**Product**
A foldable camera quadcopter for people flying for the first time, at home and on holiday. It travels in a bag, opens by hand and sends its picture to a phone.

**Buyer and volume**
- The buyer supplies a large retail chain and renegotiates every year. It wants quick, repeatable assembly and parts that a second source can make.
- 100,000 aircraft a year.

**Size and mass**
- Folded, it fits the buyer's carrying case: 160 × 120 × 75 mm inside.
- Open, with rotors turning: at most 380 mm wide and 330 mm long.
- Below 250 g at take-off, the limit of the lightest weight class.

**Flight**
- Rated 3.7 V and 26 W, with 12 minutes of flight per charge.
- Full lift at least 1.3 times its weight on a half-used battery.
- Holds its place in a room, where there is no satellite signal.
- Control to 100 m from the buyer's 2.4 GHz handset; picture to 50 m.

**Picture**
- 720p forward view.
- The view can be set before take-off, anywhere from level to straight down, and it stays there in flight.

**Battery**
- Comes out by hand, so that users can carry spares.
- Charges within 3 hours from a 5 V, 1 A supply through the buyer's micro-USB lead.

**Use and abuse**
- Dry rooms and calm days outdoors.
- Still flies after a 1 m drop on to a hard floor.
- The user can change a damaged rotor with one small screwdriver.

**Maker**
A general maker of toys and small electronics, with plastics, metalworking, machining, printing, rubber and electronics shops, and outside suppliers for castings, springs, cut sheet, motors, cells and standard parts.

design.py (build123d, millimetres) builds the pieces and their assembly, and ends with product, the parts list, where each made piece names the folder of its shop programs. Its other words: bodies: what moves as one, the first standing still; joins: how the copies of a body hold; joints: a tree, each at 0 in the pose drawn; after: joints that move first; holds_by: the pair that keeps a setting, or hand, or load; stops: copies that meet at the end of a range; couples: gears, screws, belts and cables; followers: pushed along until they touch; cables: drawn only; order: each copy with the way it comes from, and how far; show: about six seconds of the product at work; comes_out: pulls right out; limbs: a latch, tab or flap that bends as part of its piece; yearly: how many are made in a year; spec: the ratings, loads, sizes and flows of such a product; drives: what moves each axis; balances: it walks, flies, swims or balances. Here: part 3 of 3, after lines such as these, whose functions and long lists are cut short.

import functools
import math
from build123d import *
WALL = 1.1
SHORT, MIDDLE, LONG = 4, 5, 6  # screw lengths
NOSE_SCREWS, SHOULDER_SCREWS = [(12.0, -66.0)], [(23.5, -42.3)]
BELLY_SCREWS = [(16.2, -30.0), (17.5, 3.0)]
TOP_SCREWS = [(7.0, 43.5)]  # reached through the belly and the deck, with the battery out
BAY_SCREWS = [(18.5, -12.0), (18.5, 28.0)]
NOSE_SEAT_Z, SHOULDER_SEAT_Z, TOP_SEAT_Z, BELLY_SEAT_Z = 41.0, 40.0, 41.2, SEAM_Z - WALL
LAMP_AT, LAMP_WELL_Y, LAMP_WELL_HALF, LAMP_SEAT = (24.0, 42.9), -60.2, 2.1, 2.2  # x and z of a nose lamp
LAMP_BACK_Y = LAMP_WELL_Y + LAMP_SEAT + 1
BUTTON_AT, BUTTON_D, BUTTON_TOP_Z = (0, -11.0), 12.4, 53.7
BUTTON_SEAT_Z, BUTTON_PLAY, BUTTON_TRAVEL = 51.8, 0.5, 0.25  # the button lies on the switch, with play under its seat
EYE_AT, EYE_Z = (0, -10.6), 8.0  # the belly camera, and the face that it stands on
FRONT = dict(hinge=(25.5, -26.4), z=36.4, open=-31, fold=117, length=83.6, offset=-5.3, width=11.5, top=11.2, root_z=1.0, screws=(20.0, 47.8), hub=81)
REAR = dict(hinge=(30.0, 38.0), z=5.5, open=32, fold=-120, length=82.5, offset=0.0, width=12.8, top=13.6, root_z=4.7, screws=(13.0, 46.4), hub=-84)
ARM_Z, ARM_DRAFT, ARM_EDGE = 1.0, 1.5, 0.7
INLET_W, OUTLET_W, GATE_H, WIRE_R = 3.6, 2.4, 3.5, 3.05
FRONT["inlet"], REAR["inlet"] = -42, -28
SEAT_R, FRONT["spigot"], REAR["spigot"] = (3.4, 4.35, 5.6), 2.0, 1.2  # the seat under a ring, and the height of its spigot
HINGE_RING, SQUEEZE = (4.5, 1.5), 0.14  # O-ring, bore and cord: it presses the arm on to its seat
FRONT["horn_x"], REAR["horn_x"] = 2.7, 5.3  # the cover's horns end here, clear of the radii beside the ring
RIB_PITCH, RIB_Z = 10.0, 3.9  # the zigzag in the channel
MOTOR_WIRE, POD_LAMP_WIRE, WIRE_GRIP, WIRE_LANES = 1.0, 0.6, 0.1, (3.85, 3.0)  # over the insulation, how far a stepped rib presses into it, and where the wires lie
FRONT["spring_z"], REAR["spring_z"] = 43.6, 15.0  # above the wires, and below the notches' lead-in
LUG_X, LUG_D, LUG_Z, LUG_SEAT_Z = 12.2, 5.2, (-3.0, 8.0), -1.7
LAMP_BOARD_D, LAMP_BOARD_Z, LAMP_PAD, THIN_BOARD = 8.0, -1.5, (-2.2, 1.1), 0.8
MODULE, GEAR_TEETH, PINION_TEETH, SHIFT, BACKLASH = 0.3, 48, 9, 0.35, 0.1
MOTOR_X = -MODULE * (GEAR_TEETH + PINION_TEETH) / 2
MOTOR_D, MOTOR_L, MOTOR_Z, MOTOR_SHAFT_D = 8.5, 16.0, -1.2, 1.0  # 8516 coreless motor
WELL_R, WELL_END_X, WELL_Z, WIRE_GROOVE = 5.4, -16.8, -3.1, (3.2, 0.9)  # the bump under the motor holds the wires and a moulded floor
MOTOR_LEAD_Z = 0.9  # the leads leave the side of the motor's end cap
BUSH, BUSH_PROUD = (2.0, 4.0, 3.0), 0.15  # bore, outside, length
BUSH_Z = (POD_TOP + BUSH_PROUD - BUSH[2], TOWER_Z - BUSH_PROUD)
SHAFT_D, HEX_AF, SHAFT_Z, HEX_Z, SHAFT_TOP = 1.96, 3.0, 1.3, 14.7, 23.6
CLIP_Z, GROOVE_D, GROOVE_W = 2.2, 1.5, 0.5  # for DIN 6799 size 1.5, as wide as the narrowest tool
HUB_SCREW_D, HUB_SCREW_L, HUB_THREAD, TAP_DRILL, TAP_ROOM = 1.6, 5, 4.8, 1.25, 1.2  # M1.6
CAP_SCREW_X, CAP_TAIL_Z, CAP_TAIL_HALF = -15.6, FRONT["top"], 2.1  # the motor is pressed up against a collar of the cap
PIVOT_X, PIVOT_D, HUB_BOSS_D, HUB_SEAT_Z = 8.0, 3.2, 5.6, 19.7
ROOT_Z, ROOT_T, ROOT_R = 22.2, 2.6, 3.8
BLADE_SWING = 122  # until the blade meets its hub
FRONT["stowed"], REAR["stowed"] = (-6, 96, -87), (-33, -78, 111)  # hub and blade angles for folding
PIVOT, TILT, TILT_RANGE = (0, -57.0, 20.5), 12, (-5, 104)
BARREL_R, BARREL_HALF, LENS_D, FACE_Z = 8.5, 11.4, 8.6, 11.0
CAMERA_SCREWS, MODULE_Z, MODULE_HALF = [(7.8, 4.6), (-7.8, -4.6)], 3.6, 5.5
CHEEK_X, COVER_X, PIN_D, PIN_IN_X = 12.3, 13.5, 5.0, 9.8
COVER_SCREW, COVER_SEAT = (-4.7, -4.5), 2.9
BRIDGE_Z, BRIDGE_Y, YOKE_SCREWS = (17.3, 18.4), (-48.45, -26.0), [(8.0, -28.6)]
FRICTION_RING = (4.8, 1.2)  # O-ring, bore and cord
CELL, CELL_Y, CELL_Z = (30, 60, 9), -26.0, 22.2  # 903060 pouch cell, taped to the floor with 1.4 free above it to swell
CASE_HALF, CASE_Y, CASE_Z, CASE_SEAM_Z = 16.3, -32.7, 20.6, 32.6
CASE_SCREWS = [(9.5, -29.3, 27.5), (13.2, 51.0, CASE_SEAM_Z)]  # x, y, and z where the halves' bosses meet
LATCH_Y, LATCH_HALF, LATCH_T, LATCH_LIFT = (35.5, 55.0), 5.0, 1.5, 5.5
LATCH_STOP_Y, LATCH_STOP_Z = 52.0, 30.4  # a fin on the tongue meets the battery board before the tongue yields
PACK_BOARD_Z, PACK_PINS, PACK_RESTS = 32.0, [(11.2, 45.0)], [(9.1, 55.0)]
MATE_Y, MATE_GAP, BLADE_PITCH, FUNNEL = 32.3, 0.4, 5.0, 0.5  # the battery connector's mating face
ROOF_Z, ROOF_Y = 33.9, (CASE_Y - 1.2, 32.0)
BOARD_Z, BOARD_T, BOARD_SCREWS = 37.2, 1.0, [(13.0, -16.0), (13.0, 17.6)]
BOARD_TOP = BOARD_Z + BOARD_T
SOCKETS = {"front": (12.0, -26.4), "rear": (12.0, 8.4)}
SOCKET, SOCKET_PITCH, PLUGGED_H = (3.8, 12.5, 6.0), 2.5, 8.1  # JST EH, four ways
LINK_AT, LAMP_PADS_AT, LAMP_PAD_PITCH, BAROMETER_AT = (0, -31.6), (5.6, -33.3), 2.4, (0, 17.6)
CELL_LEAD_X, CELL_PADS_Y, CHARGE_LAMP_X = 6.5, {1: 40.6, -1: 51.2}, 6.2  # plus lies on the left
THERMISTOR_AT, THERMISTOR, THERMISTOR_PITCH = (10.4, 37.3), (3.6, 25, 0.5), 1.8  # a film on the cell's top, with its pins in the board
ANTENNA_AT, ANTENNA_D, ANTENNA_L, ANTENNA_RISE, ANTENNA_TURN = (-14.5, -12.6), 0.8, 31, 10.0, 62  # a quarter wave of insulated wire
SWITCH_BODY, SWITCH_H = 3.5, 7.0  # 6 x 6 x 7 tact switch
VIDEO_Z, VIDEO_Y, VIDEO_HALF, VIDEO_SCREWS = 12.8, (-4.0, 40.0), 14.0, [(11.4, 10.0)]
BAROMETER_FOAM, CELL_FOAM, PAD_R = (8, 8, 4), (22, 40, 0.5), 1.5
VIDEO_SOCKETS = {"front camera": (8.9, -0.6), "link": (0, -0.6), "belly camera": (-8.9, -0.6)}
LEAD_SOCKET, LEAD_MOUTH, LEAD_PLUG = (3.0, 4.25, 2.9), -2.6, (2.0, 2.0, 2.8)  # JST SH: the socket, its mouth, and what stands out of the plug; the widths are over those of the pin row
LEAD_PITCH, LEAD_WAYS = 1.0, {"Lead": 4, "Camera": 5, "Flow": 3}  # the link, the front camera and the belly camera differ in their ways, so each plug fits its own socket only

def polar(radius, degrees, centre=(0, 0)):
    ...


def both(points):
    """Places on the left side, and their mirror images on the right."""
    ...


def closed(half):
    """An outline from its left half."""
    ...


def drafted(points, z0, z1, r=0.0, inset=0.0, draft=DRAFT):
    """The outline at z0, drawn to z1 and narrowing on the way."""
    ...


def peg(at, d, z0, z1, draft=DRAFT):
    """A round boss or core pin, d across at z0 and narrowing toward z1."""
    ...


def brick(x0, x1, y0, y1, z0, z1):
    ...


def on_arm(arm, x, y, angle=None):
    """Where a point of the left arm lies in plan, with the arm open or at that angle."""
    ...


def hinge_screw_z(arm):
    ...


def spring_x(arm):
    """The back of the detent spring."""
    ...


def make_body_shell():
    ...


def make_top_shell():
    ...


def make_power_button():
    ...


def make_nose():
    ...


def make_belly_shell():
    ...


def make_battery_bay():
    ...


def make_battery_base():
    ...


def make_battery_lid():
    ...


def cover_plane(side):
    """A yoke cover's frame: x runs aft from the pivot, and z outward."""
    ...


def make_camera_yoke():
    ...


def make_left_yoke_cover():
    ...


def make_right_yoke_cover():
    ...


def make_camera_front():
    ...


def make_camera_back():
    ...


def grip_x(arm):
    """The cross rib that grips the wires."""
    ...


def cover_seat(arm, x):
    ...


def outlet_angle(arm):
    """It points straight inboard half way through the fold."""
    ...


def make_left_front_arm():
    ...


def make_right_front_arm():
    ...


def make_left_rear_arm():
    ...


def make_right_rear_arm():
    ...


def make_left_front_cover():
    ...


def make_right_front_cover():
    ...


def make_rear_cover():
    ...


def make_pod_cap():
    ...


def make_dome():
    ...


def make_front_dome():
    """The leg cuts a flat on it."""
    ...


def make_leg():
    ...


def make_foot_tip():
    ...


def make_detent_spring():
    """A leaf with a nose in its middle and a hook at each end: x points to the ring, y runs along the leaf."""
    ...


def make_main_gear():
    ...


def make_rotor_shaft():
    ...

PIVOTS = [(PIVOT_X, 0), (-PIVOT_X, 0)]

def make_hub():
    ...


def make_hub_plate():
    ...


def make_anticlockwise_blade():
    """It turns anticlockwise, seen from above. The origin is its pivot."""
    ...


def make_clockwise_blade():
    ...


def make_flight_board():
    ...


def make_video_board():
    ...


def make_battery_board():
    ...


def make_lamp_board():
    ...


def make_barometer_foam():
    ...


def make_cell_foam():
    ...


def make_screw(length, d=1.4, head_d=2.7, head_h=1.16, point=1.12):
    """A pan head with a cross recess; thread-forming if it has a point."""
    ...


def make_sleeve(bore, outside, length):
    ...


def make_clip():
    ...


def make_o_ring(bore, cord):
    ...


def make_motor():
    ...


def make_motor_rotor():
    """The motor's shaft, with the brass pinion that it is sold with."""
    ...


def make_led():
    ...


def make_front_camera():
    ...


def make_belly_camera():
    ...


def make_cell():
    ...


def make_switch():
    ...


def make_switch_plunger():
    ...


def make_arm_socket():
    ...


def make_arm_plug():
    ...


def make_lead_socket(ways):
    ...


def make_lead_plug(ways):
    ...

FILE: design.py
def make_antenna():
    """It stands up from its pad and bends over, away from the board's planes."""
    bend = 3
    with BuildPart() as antenna:
        with BuildLine(Plane.XZ):
            rise = Line((0, 0), (0, ANTENNA_RISE - bend))
            turn = JernArc(rise @ 1, rise % 1, bend, -90)
            Line((bend, ANTENNA_RISE), (bend + ANTENNA_L - rise.length - turn.length, ANTENNA_RISE))
        with BuildSketch():
            Circle(ANTENNA_D / 2)
        sweep()
    return antenna.part


def make_thermistor():
    w, long, thick = THERMISTOR
    with BuildPart() as film:
        add([brick(-w / 2, w / 2, 0.5 - long, 0.5, 0, thick), *(peg((x, 0), 0.4, thick, PACK_BOARD_Z - CELL_Z - CELL[2], 0) for x in (-THERMISTOR_PITCH / 2, THERMISTOR_PITCH / 2))])
    return film.part


def blades(rows, high):
    """The connector's two blades or slots, from (half thickness, y behind the mating face) rows."""
    plan = closed([(half, MATE_Y + y) for half, y in rows])
    return [Pos(x, 0, BOARD_Z - 1.7) * drafted(plan, -high / 2, high / 2, draft=0) for x in (-BLADE_PITCH / 2, BLADE_PITCH / 2)]


def make_battery_plug():
    with BuildPart() as plug:
        add([brick(-6, 6, MATE_Y - 5.2, MATE_Y - MATE_GAP / 2, BOARD_Z - 3.2, BOARD_Z), *blades([(0.3, -MATE_GAP), (0.3, 3.8), (0.1, 4.5)], 2.2)])
    return plug.part


def make_battery_socket():
    with BuildPart() as socket:
        add(brick(-6, 6, MATE_Y + MATE_GAP / 2, MATE_Y + 7, PACK_BOARD_Z + THIN_BOARD, BOARD_Z + 0.1))
        add(blades([(0.31 + FUNNEL, 0), (0.31 + FUNNEL, MATE_GAP / 2), (0.31, 1.4), (0.31, 5)], 2.7), mode=Mode.SUBTRACT)
    return socket.part


# ================================================================ where each copy stands
ARMS = {"left front": (FRONT, 1), "right front": (FRONT, -1), "left rear": (REAR, 1), "right rear": (REAR, -1)}
SPIN = {"left front": -1, "right front": 1, "left rear": 1, "right rear": -1}  # 1: anticlockwise from above
RATIO = GEAR_TEETH / PINION_TEETH
UP, DOWN, AFT = [0, 0, 1], [0, 0, -1], [0, 1, 0]
FROM_BELOW = Rot(180, 0, 0)
CAMERA = Pos(*PIVOT) * Rot(90 + TILT, 0, 0)


def arm_place(name):
    arm, side = ARMS[name]
    return Pos(side * arm["hinge"][0], arm["hinge"][1], arm["z"]) * Rot(0, 0, 90 + side * (arm["open"] - 90))


def along_arm(name, x, y=0.0, z=0.0):
    """A place on an arm's centre line, or y behind it."""
    arm, side = ARMS[name]
    return arm_place(name) * Pos(x, side * (arm["offset"] + y), z)


def pod_place(name):
    return along_arm(name, ARMS[name][0]["length"])


def rotor_angle(name):
    arm, side = ARMS[name]
    return side * arm["hub"]


def rotor_place(name):
    return pod_place(name) * Rot(0, 0, rotor_angle(name))


def blade_place(name, k):
    return rotor_place(name) * Rot(0, 0, 180 * k) * Pos(PIVOT_X, 0, ROOT_Z)


def socket_place(name):
    """All four stand the same way round on the flight board: way 1 aft, and the key toward -x."""
    arm, side = ARMS[name]
    x, y = SOCKETS[name.split()[1]]
    return Pos(side * x, y, BOARD_TOP) * Rot(0, 0, 180)


def spring_place(name):
    arm, side = ARMS[name]
    return Pos(side * spring_x(arm), arm["hinge"][1], arm["spring_z"]) * Rot(0, 0, 90 - 90 * side)


def hinge_ring_place(name):
    return arm_place(name) * Pos(0, 0, ARMS[name][0]["top"] + HINGE_RING[1] * (1 - SQUEEZE) / 2)


def from_below(places, z):
    return [Pos(*at, z) * FROM_BELOW for at in both(places)]


def from_above(places, z):
    return [Pos(*at, z) for at in both(places)]


def at_each_pod(place):
    return {name: [place(name)] for name in ARMS}


LEAD_PLACES = {"flight link": [Pos(*LINK_AT, BOARD_TOP)], **{use: [Pos(*at, VIDEO_Z + THIN_BOARD)] for use, at in VIDEO_SOCKETS.items()}}
LEAD_KINDS = {"flight link": "Lead", "link": "Lead", "front camera": "Camera", "belly camera": "Flow"}

# piece: {where it serves: its places}
PLACES = {
    "Long screw": {
        "top": [*from_below(NOSE_SCREWS, NOSE_SEAT_Z), *from_below(SHOULDER_SCREWS, SHOULDER_SEAT_Z), *from_below([FRONT["hinge"]], hinge_screw_z(FRONT)), *from_below(TOP_SCREWS, TOP_SEAT_Z)],
        "belly": [*from_below(BELLY_SCREWS, BELLY_SEAT_Z), *from_below([REAR["hinge"]], hinge_screw_z(REAR))],
        **at_each_pod(lambda name: pod_place(name) * Pos(LUG_X, 0, LUG_SEAT_Z) * FROM_BELOW)},
    "Screw": {
        "bay": from_above(BAY_SCREWS, ROOF_Z + WALL),
        "yoke": from_above(YOKE_SCREWS, BRIDGE_Z[1]),
        "camera": [CAMERA * Pos(*at, -WALL) * FROM_BELOW for at in CAMERA_SCREWS],
        "battery": [place for x, y, z in CASE_SCREWS for place in from_below([(x, y)], z - WALL)],
        **{name: [along_arm(name, x, 0, cover_seat(arm, x)) * FROM_BELOW for x in arm["screws"]] for name, (arm, _) in ARMS.items()},
        **{f"{name} cap": [pod_place(name) * Pos(CAP_SCREW_X, 0, CAP_TAIL_Z + WALL)] for name in ARMS},
        **{f"{name} rotor": [rotor_place(name) * Pos(*at, HUB_SEAT_Z) * FROM_BELOW for at in PIVOTS] for name in ARMS}},
    "Short screw": {
        "flight board": from_above(BOARD_SCREWS, BOARD_TOP),
        "video board": from_above(VIDEO_SCREWS, VIDEO_Z + THIN_BOARD),
        **{label: [cover_plane(side).location * Pos(COVER_SCREW[0], side * COVER_SCREW[1], COVER_SEAT)] for label, side in (("left cover", 1), ("right cover", -1))}},
    "Hub screw": at_each_pod(lambda name: rotor_place(name) * Pos(0, 0, SHAFT_TOP + WALL)),
    "Bush": {name: [pod_place(name) * Pos(0, 0, z) for z in BUSH_Z] for name in ARMS},
    "Motor": at_each_pod(lambda name: pod_place(name) * Pos(MOTOR_X, 0, MOTOR_Z)),
    "Motor rotor": at_each_pod(lambda name: pod_place(name) * Pos(MOTOR_X, 0, MOTOR_Z) * Rot(0, 0, 180 / PINION_TEETH - RATIO * rotor_angle(name))),
    "Rotor shaft": at_each_pod(rotor_place),
    "Main gear": at_each_pod(rotor_place),
    "Thrust washer": at_each_pod(lambda name: pod_place(name) * Pos(0, 0, CLIP_Z + GROOVE_W)),
    "Shaft clip": at_each_pod(lambda name: pod_place(name) * Pos(0, 0, CLIP_Z + 0.02) * Rot(0, 0, 225)),
    "Hub": at_each_pod(rotor_place),
    "Hub plate": at_each_pod(rotor_place),
    "Anticlockwise blade": {name: [blade_place(name, k) for k in (0, 1)] for name in ARMS if SPIN[name] > 0},
    "Clockwise blade": {name: [blade_place(name, k) for k in (0, 1)] for name in ARMS if SPIN[name] < 0},
    "Pod cap": at_each_pod(pod_place),
    "Blue dome": {name: [pod_place(name)] for name in ARMS if "front" in name},
    "Green dome": {name: [pod_place(name)] for name in ARMS if "rear" in name},
    "Blue lamp board": {name: [pod_place(name) * Pos(0, 0, LAMP_BOARD_Z + THIN_BOARD) * FROM_BELOW] for name in ARMS if "front" in name},
    "Green lamp board": {name: [pod_place(name) * Pos(0, 0, LAMP_BOARD_Z + THIN_BOARD) * FROM_BELOW] for name in ARMS if "rear" in name},
    "Leg": {name: [pod_place(name)] for name in ARMS if "front" in name},
    "Foot tip": {name: [pod_place(name)] for name in ARMS if "front" in name},
    "Rear cover": {name: [arm_place(name)] for name in ARMS if "rear" in name},
    "Detent spring": at_each_pod(spring_place),
    "Hinge ring": at_each_pod(hinge_ring_place),
    "Arm socket": at_each_pod(socket_place),
    "Arm plug": at_each_pod(socket_place),
    **{f"{kind} {half}": {use: places for use, places in LEAD_PLACES.items() if LEAD_KINDS[use] == kind} for kind in LEAD_WAYS for half in ("socket", "plug")},
    "Nose lamp": {"nose": [Pos(x, LAMP_BACK_Y, z) * Rot(90, 0, 0) for x, z in both([LAMP_AT])]},
    "Friction ring": {label: [Pos(side * (CHEEK_X + BARREL_HALF) / 2, *PIVOT[1:]) * Rot(0, 90, 0)] for label, side in (("left", 1), ("right", -1))},
}


def copies(piece, shape):
    return [place * shape for places in PLACES[piece].values() for place in places]


def named(piece, *uses):
    """The names of a piece's copies that serve there."""
    serving = [use for use, places in PLACES[piece].items() for _ in places]
    return [f"{piece}-{k + 1}" for k, use in enumerate(serving) if use in uses]


def one(piece, use):
    return named(piece, use)[0]


if __name__ == "__main__":
    lamp_board = make_lamp_board()
    assembly = Compound(children=[
        make_body_shell(),  # Body shell-1
        make_top_shell(),  # Top shell-1
        make_belly_shell(),  # Belly shell-1
        make_nose(),  # Nose-1
        *copies("Nose lamp", make_led()),  # Nose lamp
        Pos(*BUTTON_AT) * make_power_button(),  # Power button-1
        make_battery_bay(),  # Battery bay-1
        Pos(0, 0, BOARD_Z) * make_flight_board(),  # Flight board-1
        Pos(*BUTTON_AT, BOARD_TOP) * make_switch(),  # Power switch-1
        Pos(*BUTTON_AT, BOARD_TOP) * make_switch_plunger(),  # Switch plunger-1
        Pos(*BAROMETER_AT, BOARD_TOP) * make_barometer_foam(),  # Barometer foam-1
        make_battery_plug(),  # Battery plug-1
        Pos(*ANTENNA_AT, BOARD_TOP) * Rot(0, 0, ANTENNA_TURN) * make_antenna(),  # Antenna-1
        *copies("Lead socket", make_lead_socket(LEAD_WAYS["Lead"])),  # Lead socket
        *copies("Lead plug", make_lead_plug(LEAD_WAYS["Lead"])),  # Lead plug
        *copies("Camera socket", make_lead_socket(LEAD_WAYS["Camera"])),  # Camera socket
        *copies("Camera plug", make_lead_plug(LEAD_WAYS["Camera"])),  # Camera plug
        *copies("Flow socket", make_lead_socket(LEAD_WAYS["Flow"])),  # Flow socket
        *copies("Flow plug", make_lead_plug(LEAD_WAYS["Flow"])),  # Flow plug
        *copies("Arm socket", make_arm_socket()),  # Arm socket
        *copies("Arm plug", make_arm_plug()),  # Arm plug
        Pos(0, 0, VIDEO_Z) * make_video_board(),  # Video board-1
        Pos(*EYE_AT, EYE_Z) * make_belly_camera(),  # Belly camera-1
        make_camera_yoke(),  # Camera yoke-1
        cover_plane(1).location * make_left_yoke_cover(),  # Left yoke cover-1
        cover_plane(-1).location * make_right_yoke_cover(),  # Right yoke cover-1
        *copies("Friction ring", make_o_ring(*FRICTION_RING)),  # Friction ring
        CAMERA * make_camera_front(),  # Camera front-1
        CAMERA * make_camera_back(),  # Camera back-1
        CAMERA * make_front_camera(),  # Camera module-1
        make_battery_base(),  # Battery base-1
        make_battery_lid(),  # Battery lid-1
        Pos(0, CELL_Y, CELL_Z) * make_cell(),  # Cell-1
        Pos(0, CELL_Y + CELL[1] / 2, CELL_Z - CELL_FOAM[2]) * make_cell_foam(),  # Cell foam-1
        Pos(*THERMISTOR_AT, CELL_Z + CELL[2]) * make_thermistor(),  # Thermistor-1
        Pos(0, 0, PACK_BOARD_Z) * make_battery_board(),  # Battery board-1
        make_battery_socket(),  # Battery socket-1
        arm_place("left front") * make_left_front_arm(),  # Left front arm-1
        arm_place("right front") * make_right_front_arm(),  # Right front arm-1
        arm_place("left rear") * make_left_rear_arm(),  # Left rear arm-1
        arm_place("right rear") * make_right_rear_arm(),  # Right rear arm-1
        arm_place("left front") * make_left_front_cover(),  # Left front cover-1
        arm_place("right front") * make_right_front_cover(),  # Right front cover-1
        *copies("Rear cover", make_rear_cover()),  # Rear cover
        *copies("Detent spring", make_detent_spring()),  # Detent spring
        *copies("Hinge ring", make_o_ring(*HINGE_RING)),  # Hinge ring
        *copies("Pod cap", make_pod_cap()),  # Pod cap
        *copies("Blue dome", make_front_dome()),  # Blue dome
        *copies("Green dome", make_dome()),  # Green dome
        *copies("Blue lamp board", lamp_board),  # Blue lamp board
        *copies("Green lamp board", lamp_board),  # Green lamp board
        *copies("Leg", make_leg()),  # Leg
        *copies("Foot tip", make_foot_tip()),  # Foot tip
        *copies("Motor", make_motor()),  # Motor
        *copies("Motor rotor", make_motor_rotor()),  # Motor rotor
        *copies("Bush", make_sleeve(*BUSH)),  # Bush
        *copies("Rotor shaft", make_rotor_shaft()),  # Rotor shaft
        *copies("Main gear", make_main_gear()),  # Main gear
        *copies("Thrust washer", make_sleeve(2.2, 5, 0.3)),  # Thrust washer
        *copies("Shaft clip", make_clip()),  # Shaft clip
        *copies("Hub", make_hub()),  # Hub
        *copies("Hub plate", make_hub_plate()),  # Hub plate
        *copies("Anticlockwise blade", make_anticlockwise_blade()),  # Anticlockwise blade
        *copies("Clockwise blade", make_clockwise_blade()),  # Clockwise blade
        *copies("Hub screw", make_screw(HUB_SCREW_L, HUB_SCREW_D, 3.2, 1.3, 0.2)),  # Hub screw
        *copies("Long screw", make_screw(LONG)),  # Long screw
        *copies("Screw", make_screw(MIDDLE)),  # Screw
        *copies("Short screw", make_screw(SHORT)),  # Short screw
    ])


# ================================================================ how it holds, moves and goes together
def point(place):
    return [round(v, 3) for v in place.position]


def way(place, x, y, z):
    return [round(v, 4) for v in (place * Pos(x, y, z)).position - place.position]


def put(names, source=UP, travel=30):
    return {"put": [names] if isinstance(names, str) else names, "from": source, "travel": travel}


def arm_copy(name):
    return f"{name.capitalize()} arm-1"


def cover_copy(name):
    return one("Rear cover", name) if "rear" in name else f"{name.capitalize()} cover-1"


def lamp_copies(name):
    colour = "Blue" if "front" in name else "Green"
    return one(f"{colour} dome", name), one(f"{colour} lamp board", name)


def blade_copies(name):
    return named("Anticlockwise blade" if SPIN[name] > 0 else "Clockwise blade", name)


def arm_bodies(name):
    return {
        f"{name} arm": [arm_copy(name), cover_copy(name), *lamp_copies(name), *(copy for piece in ("Bush", "Motor", "Pod cap", "Leg", "Foot tip", "Long screw") for copy in named(piece, name)), *named("Screw", name, f"{name} cap")],
        f"{name} rotor": [*(one(piece, name) for piece in ("Rotor shaft", "Main gear", "Thrust washer", "Shaft clip", "Hub", "Hub plate", "Hub screw")), *named("Screw", f"{name} rotor")],
        f"{name} motor": named("Motor rotor", name),
        **{f"{name} blade {k + 1}": [copy] for k, copy in enumerate(blade_copies(name))}}


def arm_joins(name):
    joins = [*([copy, arm_copy(name), "press"] for copy in (*named("Bush", name), one("Motor", name))), [one("Main gear", name), one("Rotor shaft", name), "press"], [*lamp_copies(name)[::-1], "glue"],
             [one("Arm socket", name), "Flight board-1", "solder"], [one("Arm plug", name), one("Arm socket", name), "press"]]  # the plug holds by its contacts and a friction lock
    return joins + ([[one("Foot tip", name), one("Leg", name), "press"]] if "front" in name else [])


def stowed(name):
    """The hub turned across the arm, and both blades laid back along it."""
    arm, side = ARMS[name]
    return {f"{name} {joint}": side * angle for joint, angle in zip(("rotor", "blade 1", "blade 2"), arm["stowed"])}


def folded(name):
    arm, side = ARMS[name]
    return side * arm["fold"]


def arm_joints(name):
    rear = name.replace("front", "rear")
    first = stowed(name) if name == rear else {**stowed(rear), f"{rear} fold": folded(rear), **stowed(name)}
    hinge = lambda joint, on, moves, place, **more: {"name": joint, "type": "hinge", "on": on, "moves": moves, "at": point(place), "axis": UP, **more}
    # the arm's ring bends its detent spring aside as it turns, and the friction of the hinge ring holds it too
    return [hinge(f"{name} fold", "frame", f"{name} arm", arm_place(name) * Pos(0, 0, 8), range=sorted((0, folded(name))), after=first, holds_by=[one("Detent spring", name), arm_copy(name)]),
            hinge(f"{name} rotor", f"{name} arm", f"{name} rotor", pod_place(name) * Pos(0, 0, 9)),
            hinge(f"{name} motor", f"{name} arm", f"{name} motor", pod_place(name) * Pos(MOTOR_X, 0, 9)),
            *(hinge(f"{name} blade {k + 1}", f"{name} rotor", f"{name} blade {k + 1}", blade_place(name, k), range=[-BLADE_SWING, BLADE_SWING], holds_by="load") for k in (0, 1))]


def arm_steps(name):
    """An arm, built aside with its drive, lamp and cover."""
    (upper, lower), (dome, lamp) = named("Bush", name), lamp_copies(name)
    leg = [{"group": f"{name} leg", "steps": [{"put": named("Leg", name)}, put(named("Foot tip", name), DOWN, 10)]}, put(f"@{name} leg", DOWN, 15)] if "front" in name else []
    return {"group": f"{name} arm", "steps": [
        {"put": [arm_copy(name)]}, put(upper), put(lower, DOWN),
        {"group": f"{name} spindle", "steps": [{"put": named("Rotor shaft", name)}, put(named("Main gear", name), DOWN)]}, put(f"@{name} spindle"),
        put(named("Thrust washer", name), DOWN, 15), {"put": named("Shaft clip", name), "path": [way(pod_place(name), *polar(3.2, 45), 0), [0, 0, -10]]},
        put(named("Pod cap", name)), put(named("Screw", f"{name} cap")), put([one("Motor", name), one("Motor rotor", name)], DOWN),
        {"group": f"{name} cover", "steps": [{"put": [cover_copy(name)]}, put(dome), put(lamp)]}, put(f"@{name} cover", DOWN), put(named("Screw", name), DOWN), *leg, put(named("Long screw", name), DOWN, 50)]}


def lead_copy(half, use):
    """The socket or the plug of a lead."""
    return one(f"{LEAD_KINDS[use]} {half}", use)


def plug_in(use):
    return {"put": [lead_copy("plug", use)], "path": [[0, -3.5, 0], [0, 0, 20]]}


def cover_steps(side, source):
    """A yoke cover, with the friction ring stretched over its pin."""
    cover, ring_ = f"{side.capitalize()} yoke cover-1", one("Friction ring", side)
    return [{"group": f"{side} yoke cover", "steps": [{"put": [cover]}, put(ring_, [-v for v in source], 10)]}, put(f"@{side} yoke cover", source, 15), put(named("Short screw", f"{side} cover"), source, 15)]


def propeller_steps(name):
    return [{"group": f"{name} propeller", "steps": [{"put": named("Hub plate", name)}, put(blade_copies(name), DOWN, 15), put(named("Hub", name), DOWN, 15), put(named("Screw", f"{name} rotor"), DOWN, 15)]},
            put(f"@{name} propeller"), put(named("Hub screw", name))]


# ---------------------------------------------------------------- wiring
LINK_WIRE, LAMP_WIRE, LEAD, CELL_WIRE = 0.7, 0.5, 1.0, 1.8  # over the insulation; the motors have AWG 26, the cell AWG 20
LOOP_R = 3 * MOTOR_WIRE
ARM_WIRES = (MOTOR_WIRE, MOTOR_WIRE, POD_LAMP_WIRE, POD_LAMP_WIRE)


def cable(d, colour, stations):
    """A wire through (body, point) stations, running smoothly from each to the next."""
    points = [Vector(*at) for _, at in stations]
    chords = [b - a for a, b in zip(points, points[1:])]
    ways = [(a.normalized() * b.length + b.normalized() * a.length).normalized() for a, b in zip(chords, chords[1:])]
    first, last = (chord * (2 * chord.dot(inner) / chord.dot(chord)) - inner for chord, inner in ((chords[0], ways[0]), (chords[-1], ways[-1])))
    ways = [first, *ways, last]
    return {"d": d, "finish": f"{colour} plastic", "through": [[body, [round(v, 2) for v in p], [round(v, 2) for v in w.normalized()]] for (body, _), p, w in zip(stations, points, ways)]}


def arm_wire(name, k):
    """Wires 0 and 1 feed the motor, 2 and 3 the lamp. They run along the channel and under its grip, and cross the ring one above the other, turning with it.
    From its outlet a free loop, which takes the fold by bending, leads under the detent spring and up to the plug."""
    arm, side = ARMS[name]
    long, (hx, hy), front, d = arm["length"], arm["hinge"], arm is FRONT, ARM_WIRES[k]
    hand = (-1) ** k * (1 if k < 2 else -side)  # the lamp boards aren't handed: the plus pad, which takes wire 2, lies ahead in a left pod and behind in a right one
    stack, lane, run = sum(ARM_WIRES[:k]) + d / 2, hand * WIRE_LANES[k // 2], RIB_Z - 0.7
    level, motor, grip, (inner, outer) = arm["root_z"] + arm["spigot"] + 0.15 + stack, long + MOTOR_X, grip_x(arm), arm["screws"]
    if k < 2:
        route = [(motor - 4.1, hand * 1.15, MOTOR_LEAD_Z), (motor - 6.2, hand * 1.2, 1.8), (motor - 9.2, hand * 1.7, 3.3)]
    else:
        low, y = MOTOR_Z - WIRE_GROOVE[1] / 2, hand * 0.32
        route = [(long + LAMP_PAD[0], hand * LAMP_PAD[1], LAMP_BOARD_Z - d / 2), (long - 4.6, hand * 0.8, low - 0.1), (motor, y, low), (motor - 3, y, low), (motor - 4.6, y, low + 0.2), (motor - 6.3, y, 0.2), (motor - 7.2, y, 2.3), (motor - 9.6, hand * 0.7, 3.3)]
    route += [(motor - 16, lane, run - 0.2), (outer, lane, run), (grip + 6, lane, run - 0.2), (grip, lane, ARM_Z + WALL + (d - WIRE_GRIP) / 2)]
    if front:
        route += [(grip - 7, lane, run - 0.3), (inner - 1, lane, run + 0.2), (inner - 8, 1.6 + lane / 3, level - 0.2)]
    else:
        route += [(grip - 5, lane, run - 0.1), (inner + 7.5, lane, 6.6), (inner, lane, max(level, 6.9)), (inner - 4.3, lane * 0.5 - 1.7, level)]
    outlet = outlet_angle(arm) - 360
    steps = math.ceil((-120 - outlet) / 45)
    mouth = polar(arm["width"] / 2 - 0.3, outlet)
    in_ring = [polar(6.0, arm["inlet"] + 3), polar(3.7, arm["inlet"] - 20), *(polar(WIRE_R, -90 + (outlet + 122) * n / steps) for n in range(steps + 1)), mouth]
    stations = [(f"{name} arm", point(along_arm(name, *at))) for at in (*route, *((x, y - arm["offset"], level) for x, y in in_ring))]
    x, socket_y = SOCKETS[name.split()[1]]
    pin, plug_top = socket_y + (1.5 - k) * SOCKET_PITCH, BOARD_TOP + PLUGGED_H
    turn, heading, z = (1 if front else -1), outlet + arm["open"], arm["z"] + level
    centre = polar(LOOP_R, heading + turn * 90, on_arm(arm, *mouth))
    bight = lambda angle, high: (*polar(LOOP_R, heading + turn * (angle - 90), centre), high)
    if front:
        up = (x + 4.6, pin - 4.2) if k < 2 else (x + 3.7, pin)
        loop = [bight(50, z), bight(100, z + 0.1), bight(150, z + 0.3), *([(x + 5.8, hy, z + 0.8)] if k == 3 else [])]
    else:
        up, inboard = (x + 6, pin), 14.4 + stack
        loop = [bight(55, z - 0.3), bight(110, z - 1.4), (hx - 9.8, hy - 2.2, 8.6 + stack), (inboard + 1.6, hy + 0.6, 10.4 + stack / 2), (inboard, hy - 0.6, 14.4), (inboard, hy - 5, 17.8), (inboard, 25, 17.2), (18.2, 18.6 - 1.4 * k, 21), (18.4, 17.4 - 1.6 * k, 31), (18.2, pin + 2, 41)]
    arch_ = [(*up, plug_top), ((up[0] + x) / 2, (up[1] + pin) / 2, plug_top + math.dist(up, (x, pin)) / 2), (x, pin, plug_top)]
    stations += [("frame", (side * a, b, c)) for a, b, c in (*loop, *arch_)]
    # The gears reverse the sense: an anticlockwise rotor takes the clockwise motor (red and blue), and a clockwise rotor the anticlockwise one (white and black).
    colours = (("red", "blue") if SPIN[name] > 0 else ("white", "black")) + ("yellow", "green")
    return cable(d, colours[k], stations)


def on_frame(*points):
    return [("frame", p) for p in points]


def link_wire(k):
    """From the video board round a service loop under the deck, and up through the yoke's notch to the flight board."""
    back, z, off = LEAD_MOUTH - LEAD_PLUG[1], VIDEO_Z + THIN_BOARD + 1.5, k - 1.5
    loop = [(*polar(6 + 0.8 * off, angle, (-6, -16.6)), high) for angle, high in ((0, 17.2), (-90, 17.8), (-180, 16.2), (-270, 13.2), (-360, 12.8))]
    rise = [(-26, 13.6), (-31.4, 16.0), (-34.2, 21), (-37.2, 29), (-40.2, 35.6), (-39.2, BOARD_TOP + 1), (LINK_AT[1] + back, BOARD_TOP + 1.5)]
    return on_frame((off, VIDEO_SOCKETS["link"][1] + back, z), (0.8 * off, -10.5, 16), *loop, *((off, y, high) for y, high in rise))


def body_cables():
    video_top, (cx, cy), _, (bx, by) = VIDEO_Z + THIN_BOARD + 1.5, *VIDEO_SOCKETS.values()
    lead_x, pivot_y, pivot_z, back = COVER_X + 0.85, *PIVOT[1:], LEAD_MOUTH - LEAD_PLUG[1]
    camera = [("camera", point(CAMERA * Pos(*at))) for at in ((-2, 0, MODULE_Z - WALL), (1.5, 0, 0.5), (5.5, 0, 0), (9, 0, 0))]
    camera += on_frame((11.6, pivot_y, pivot_z), (lead_x + 0.3, pivot_y + 3.6, pivot_z), (lead_x, -46, 17.7), (lead_x, -39, 15.4), (lead_x - 0.1, -35, 15.4), (13, -30.5, 15.4), (12.6, -25, 15.4), (cx + 1, -14, video_top), (cx, cy + back, video_top))
    belly = on_frame((EYE_AT[0] - 1, EYE_AT[1] + 2.6, EYE_Z + 3.6), (-3.6, EYE_AT[1] + 2, video_top - 0.2), (bx + 1.4, -8.2, video_top + 0.2), (bx, by + back, video_top))
    cables = [cable(LEAD, "black", camera), cable(LEAD, "black", belly)]
    cables += [cable(LINK_WIRE, colour, link_wire(k)) for k, colour in enumerate(("red", "white", "yellow", "black"))]
    for side in (1, -1):
        for leg, colour in ((1, "red"), (-1, "black")):
            x, pad = side * (LAMP_AT[0] + leg * 1.25), side * (LAMP_PADS_AT[0] + LAMP_PAD_PITCH * (leg > 0))
            cables.append(cable(LAMP_WIRE, colour, on_frame((x, LAMP_BACK_Y + 4, LAMP_AT[1]), (x - side * 2, -49.5 + leg * 0.5, 44.5), (pad + side * 5, -45 + leg * 0.5, 44.5), (pad, -36, 42), (pad, LAMP_PADS_AT[1], BOARD_TOP))))
        pad, low = CELL_PADS_Y[side], CELL_Z + CELL[2] / 2 - 0.3
        run = [(CELL_Y + CELL[1], low), (pad - 5.4, low + 0.1), (pad - 1.6, low + 1.7), (pad, PACK_BOARD_Z)]
        cables.append(cable(CELL_WIRE, "red" if side > 0 else "black", [("battery", (side * CELL_LEAD_X, y, z)) for y, z in run]))
    return cables


GREY, DARK, BLACK = "#d4d5d3 plastic", "#4a4c52 plastic", "#1c1c1e plastic"
MOTOR = "coreless brushed DC motor 8516, 3.7 V 10 W 55000 rpm, with 9-tooth pinion and side-exit leads"  # one name for the clockwise and the anticlockwise motor, which their leads' colours tell apart
SWITCH = "tact switch 6 x 6 x 7, 12 V 50 mA"
# Each motor has 0.36 ohm and sees 0.19 more in wires, plug, shunt, transistor and its share of the pack. A rotor hovers at 5400 rpm and 5 mN m (1.7 A).
# On a half-used cell (3.85 V at rest) full throttle is 6650 rpm, 8 mN m, 2.6 A and 0.69 N: 1.5 times the weight in all, and 1.7 on a full cell. The current limit, 3 A, gives the peak.
RATED_TORQUE, PEAK_TORQUE, ROTOR_RPM = 0.006, 0.009, 6600
FULL_SPEED = {f"{name} rotor": SPIN[name] * 720 for name in ARMS}


def made(name, finish=GREY, material="ABS", folder=None, **more):
    return {name: {"folder": folder or name.lower().replace(" ", "_"), "material": material, "finish": finish, **more}}


# Supply: the cell gives 3.7 V, 6 A in a hover, 11 A at full throttle and 12.8 A at most, through the battery board's protection (17 A at the least) and the blade connector (15 A).
# Rails: VBAT (3.7 V, 12 A) feeds the four motors; VSW (3.7 V, 0.8 A, latched on by the power switch) the lamps and the video board;
#   3.0 V (60 mA, flight board regulator) the controller, gyro, barometer, radio and shunt amplifiers; 3.3 V (0.45 A, step-up converter and regulator on the video board) WiFi and both cameras.
# Motors: one low-side transistor (CSD16327Q3, good for 20 A) and one shunt with its amplifier each, on ways 1 and 2 of its arm plug (3 A). The controller reads the current in each PWM pulse and holds the motor to 3 A.
# Pod lamps: ways 3 and 4. Nose lamps: soldered pairs. The radio has a wire antenna, and the charger a thermistor on the cell.
# Cameras: the front one has four cores and a shield to the video board, the belly one three cores; four link wires join that to the flight board. There are no brakes or encoders.
# Stop: the handset's stop key, a tilt past 45 degrees, a rotor blocked for 0.2 s or the power switch take the drive off the gates, which pull-down resistors hold off.
product = {
    "name": "Folding camera quadcopter",
    "yearly": 100000,
    "pieces": {
        **{name: made(name)[name] for name in ("Body shell", "Top shell", "Belly shell", "Nose", "Power button", "Battery bay", "Battery base", "Battery lid", "Camera yoke", "Left yoke cover", "Right yoke cover", "Left front arm",
                                               "Right front arm", "Left rear arm", "Right rear arm", "Left front cover", "Right front cover", "Rear cover", "Pod cap", "Leg")},
        **made("Camera front", BLACK), **made("Camera back", BLACK), **made("Hub", BLACK), **made("Hub plate", BLACK), **made("Anticlockwise blade", DARK, "PP"), **made("Clockwise blade", DARK, "PP"),
        **made("Blue dome", "#20b8e8 plastic", "PC", "front_dome"), **made("Green dome", "#48e038 plastic", "PC", "dome"),
        **made("Foot tip", BLACK, "TPE"), **made("Main gear", "white plastic", "acetal (POM)"),
        **made("Rotor shaft", "steel", "stainless steel 304", threads=[{"male": False, "d": HUB_SCREW_D, "pitch": 0.35, "from": [0, 0, SHAFT_TOP], "to": [0, 0, SHAFT_TOP - HUB_THREAD]}]),
        **made("Detent spring", "stainless steel", "stainless spring steel 301", flexible=True),
        **{name: made(name, "green plastic", "FR4")[name] for name in ("Flight board", "Video board", "Battery board", "Blue lamp board", "Green lamp board")},
        **made("Barometer foam", "black rubber", "foam"), **made("Cell foam", "black rubber", "foam"),
        "Motor": {"bought": MOTOR, "material": "steel", "finish": "nickel", "grams": 4.4},
        "Motor rotor": {"bought": MOTOR, "material": "brass", "finish": "brass", "grams": 0.19},
        "Bush": {"bought": "sintered bronze bush 2 x 4 x 3, oiled", "material": "sintered bronze", "finish": "bronze", "grams": 0.2},
        "Cell": {"bought": "lithium-polymer pouch cell 903060, 3.7 V 1600 mAh 15C", "material": "lithium polymer", "finish": "aluminium", "grams": 33},
        "Camera module": {"bought": "camera module 720p with lens and shielded four-core lead, 3.3 V 0.3 W", "material": "glass", "finish": "#18244a plastic", "grams": 1.2},
        "Belly camera": {"bought": "optical-flow camera module with three-core lead, 3.3 V 0.1 W", "material": "glass", "finish": "#18244a plastic", "grams": 0.6},
        "Power switch": {"bought": SWITCH, "material": "PA6", "finish": BLACK, "grams": 0.25},
        "Switch plunger": {"bought": SWITCH, "material": "PA6", "finish": BLACK, "grams": 0.05},
        "Arm socket": {"bought": "connector header JST B4B-EH-A, 3 A", "material": "PA6", "finish": "white plastic", "grams": 0.25},
        "Arm plug": {"bought": "connector housing JST EHR-4 with contacts, 3 A", "material": "PA6", "finish": "white plastic", "grams": 0.25},
        "Battery plug": {"bought": "battery blade connector, male, 2 poles at 5 mm, 15 A", "material": "brass", "finish": BLACK, "grams": 0.6},
        "Battery socket": {"bought": "battery blade connector, female, 2 poles at 5 mm, 15 A", "material": "brass", "finish": BLACK, "grams": 0.8},
        **{f"{kind} socket": {"bought": f"connector header JST SM{ways:02}B-SRSS-TB, 1 A", "material": "PA6", "finish": "white plastic", "grams": 0.02 * ways} for kind, ways in LEAD_WAYS.items()},
        **{f"{kind} plug": {"bought": f"connector housing JST SHR-{ways:02}V-S with contacts, 1 A", "material": "PA6", "finish": "white plastic", "grams": 0.01 * ways} for kind, ways in LEAD_WAYS.items()},
        "Antenna": {"bought": f"wire antenna 2.4 GHz, {ANTENNA_L} mm, insulated", "material": "copper", "finish": "white plastic", "grams": 0.05},
        "Thermistor": {"bought": "film NTC thermistor 100k, self-adhesive", "material": "PET", "finish": "#c88a28 plastic", "grams": 0.06},
        "Nose lamp": {"bought": "LED 3", "finish": "white plastic"},
        **{name: {"bought": f"ORING {bore:g}x{cord:g}"} for name, (bore, cord) in (("Friction ring", FRICTION_RING), ("Hinge ring", HINGE_RING))},
        "Thrust washer": {"bought": "ISO7089 M2"},
        "Shaft clip": {"bought": "DIN6799 1.5"},
        "Hub screw": {"bought": f"ISO7045 M1.6x{HUB_SCREW_L}", "finish": "blackened steel"},  # bought with a locking patch on its thread
        **{name: {"bought": f"TAPPING 1.4x{length}", "finish": "blackened steel"} for name, length in (("Long screw", LONG), ("Screw", MIDDLE), ("Short screw", SHORT))},
    },
    "bodies": {
        "frame": ["Body shell-1"],
        **{body: members for name in ARMS for body, members in arm_bodies(name).items()},
        "camera": ["Camera front-1", "Camera back-1", "Camera module-1", *named("Screw", "camera")],
        "battery": ["Battery base-1", "Battery lid-1", "Cell-1", "Cell foam-1", "Thermistor-1", "Battery board-1", "Battery socket-1", *named("Screw", "battery")],
        "button": ["Power button-1"],
        "plunger": ["Switch plunger-1"],
    },
    "joins": [
        *(join for name in ARMS for join in arm_joins(name)),
        *([spring, "Body shell-1", "clamp"] for spring in named("Detent spring", *ARMS)),
        *([lamp, "Nose-1", "press"] for lamp in named("Nose lamp", "nose")),
        ["Power switch-1", "Flight board-1", "solder"], ["Battery plug-1", "Flight board-1", "solder"], ["Battery socket-1", "Battery board-1", "solder"],
        ["Barometer foam-1", "Flight board-1", "glue"], ["Cell foam-1", "Battery base-1", "glue"], ["Cell foam-1", "Cell-1", "glue"], ["Belly camera-1", "Belly shell-1", "glue"],
        ["Antenna-1", "Flight board-1", "solder"], ["Thermistor-1", "Battery board-1", "solder"], ["Thermistor-1", "Cell-1", "glue"],
        *([lead_copy("socket", use), "Video board-1" if use in VIDEO_SOCKETS else "Flight board-1", "solder"] for use in LEAD_PLACES),
        *([lead_copy("plug", use), lead_copy("socket", use), "press"] for use in LEAD_PLACES),
    ],
    "joints": [
        *(joint for name in ("left rear", "right rear", "left front", "right front") for joint in arm_joints(name)),
        {"name": "tilt", "type": "hinge", "on": "frame", "moves": "camera", "at": list(PIVOT), "axis": [1, 0, 0], "range": [a - TILT for a in TILT_RANGE], "holds_by": ["Friction ring-1", "Camera front-1"]},
        {"name": "battery", "type": "slide", "on": "frame", "moves": "battery", "at": [0, 0, CELL_Z], "axis": AFT, "range": [0, 85], "comes_out": True, "after": {"latch": LATCH_LIFT}, "holds_by": ["Battery base-1", "Body shell-1"]},
        {"name": "power", "type": "slide", "on": "frame", "moves": "button", "at": [*BUTTON_AT, BUTTON_SEAT_Z], "axis": DOWN, "range": [-BUTTON_PLAY, BUTTON_TRAVEL], "holds_by": "hand"},
        {"name": "switch", "type": "slide", "on": "frame", "moves": "plunger", "at": [*BUTTON_AT, BOARD_TOP + SWITCH_BODY], "axis": DOWN, "range": [0, BUTTON_TRAVEL], "holds_by": ["Switch plunger-1", "Power switch-1"]},
    ],
    "followers": [{"joint": "switch", "between": ["Switch plunger-1", "Power button-1"], "toward": -1}],
    "limbs": [{"name": "latch", "of": "Battery base-1", "box": [[-LATCH_HALF - 0.5, LATCH_Y[0], CASE_Z - 2], [LATCH_HALF + 0.5, LATCH_Y[1] + 0.5, LATCH_STOP_Z + 0.2]], "at": [0, LATCH_Y[0], CASE_Z + LATCH_T / 2], "axis": [1, 0, 0], "range": [0, LATCH_LIFT]}],
    "stops": [
        *({"joint": f"{name} fold", "at": angle, "between": [arm_copy(name), "Body shell-1"]} for name in ARMS for angle in (0, folded(name))),
        {"joint": "tilt", "at": TILT_RANGE[0] - TILT, "between": ["Camera back-1", "Camera yoke-1"]}, {"joint": "tilt", "at": TILT_RANGE[1] - TILT, "between": ["Camera front-1", "Camera yoke-1"]},
        {"joint": "battery", "at": 0, "between": ["Battery lid-1", "Battery bay-1"]}, {"joint": "latch", "at": LATCH_LIFT, "between": ["latch", "Battery board-1"]},
        {"joint": "power", "at": -BUTTON_PLAY, "between": ["Power button-1", "Top shell-1"]}, {"joint": "switch", "at": BUTTON_TRAVEL, "between": ["Switch plunger-1", "Power switch-1"]},
    ],
    "couples": [{"follows": f"{name} motor", "drive": f"{name} rotor", "ratio": -RATIO, "between": [one("Motor rotor", name), one("Main gear", name)]} for name in ARMS],
    "drives": [{"joint": f"{name} rotor", "by": [one("Motor", name), one("Motor rotor", name)], "rated": RATED_TORQUE, "peak": PEAK_TORQUE, "speed": ROTOR_RPM * 6} for name in ARMS],
    "balances": True,
    "cables": [*(arm_wire(name, k) for name in ARMS for k in range(4)), *body_cables()],

    "order": [
        {"put": ["Body shell-1"]}, put("Battery bay-1"), put(named("Screw", "bay")),
        {"group": "flight board", "steps": [{"put": ["Flight board-1"]}, put(["Power switch-1", "Switch plunger-1"], UP, 10), put(named("Arm socket", *ARMS), UP, 10), put("Battery plug-1", DOWN, 10),
                                            put(named("Lead socket", "flight link"), UP, 10), put("Antenna-1", UP, 15), put("Barometer foam-1", UP, 10)]},
        put("@flight board"), put(named("Short screw", "flight board")), plug_in("flight link"),
        {"group": "nose", "steps": [{"put": ["Nose-1"]}, put(named("Nose lamp", "nose"), AFT, 15)]}, put("@nose"),
        *(arm_steps(name) for name in ARMS),
        # the plugs hang on the arms' wires and come in with them, the rear ones through the deck
        # until the shells close, the rear springs grip their arms on the posts, the front arms stand on their spigots, and the button on its switch
        put(named("Detent spring", "left rear", "right rear"), DOWN), put(named("Hinge ring", "left rear", "right rear"), DOWN), put("@left rear arm", DOWN), put("@right rear arm", DOWN),
        put("@left front arm"), put("@right front arm"), put(named("Detent spring", "left front", "right front")), put(named("Arm plug", *ARMS), UP, 15), put("Power button-1"),
        {"group": "top", "steps": [{"put": ["Top shell-1"]}, put(named("Hinge ring", "left front", "right front"), DOWN, 15)]}, put("@top"), put(named("Long screw", "top"), DOWN, 45),
        {"group": "camera", "steps": [{"put": ["Camera front-1"]}, put("Camera module-1", way(CAMERA, 0, 0, -1), 20), put("Camera back-1", way(CAMERA, 0, 0, -1), 20), put(named("Screw", "camera"), way(CAMERA, 0, 0, -1), 20)]},
        {"group": "gimbal", "steps": [{"put": ["Camera yoke-1"]}, put("@camera", UP), *cover_steps("left", [1, 0, 0]), *cover_steps("right", [-1, 0, 0])]},
        {"group": "video board", "steps": [{"put": ["Video board-1"]}, put([lead_copy("socket", use) for use in VIDEO_SOCKETS], UP, 10)]},
        # the link lead is plugged in last, with the open belly under the body: its service loop reaches that far
        {"group": "belly", "steps": [{"put": ["Belly shell-1"]}, put("Belly camera-1"), put("@video board"), put(named("Short screw", "video board")), put("@gimbal"), put(named("Screw", "yoke")), *(plug_in(use) for use in ("belly camera", "front camera", "link"))]},
        put("@belly", DOWN, 40), put(named("Long screw", "belly"), DOWN),
        *(step for name in ARMS for step in propeller_steps(name)),
        {"group": "battery", "steps": [{"put": ["Battery base-1"]}, put("Cell foam-1"), put("Cell-1"),
                                       {"group": "battery board", "steps": [{"put": ["Battery board-1"]}, put("Battery socket-1", UP, 10), put("Thermistor-1", DOWN, 10)]}, put("@battery board"),
                                       put("Battery lid-1"), put(named("Screw", "battery"), DOWN)]},
        put("@battery", AFT, 90),
    ],
    "show": [
        {"move": {"power": BUTTON_TRAVEL}, "seconds": 0.2}, {"light": True, "seconds": 0.2}, {"move": {"power": 0}, "seconds": 0.2},
        {"move": {**FULL_SPEED, "tilt": 78}, "seconds": 2.5, "steady": True},
        {"move": {**{joint: FULL_SPEED.get(joint, 0) + angle for name in ARMS for joint, angle in stowed(name).items()}, "tilt": 0}, "seconds": 0.6},
        {"move": {f"{name} fold": folded(name) for name in ARMS if "rear" in name}, "seconds": 0.9},
        {"move": {f"{name} fold": folded(name) for name in ARMS if "front" in name}, "seconds": 0.9},
    ],
    "spec": {
        "grams": 170,
        "volts": 3.7, "watts": 26, "run_hours": 0.2,
    },
}
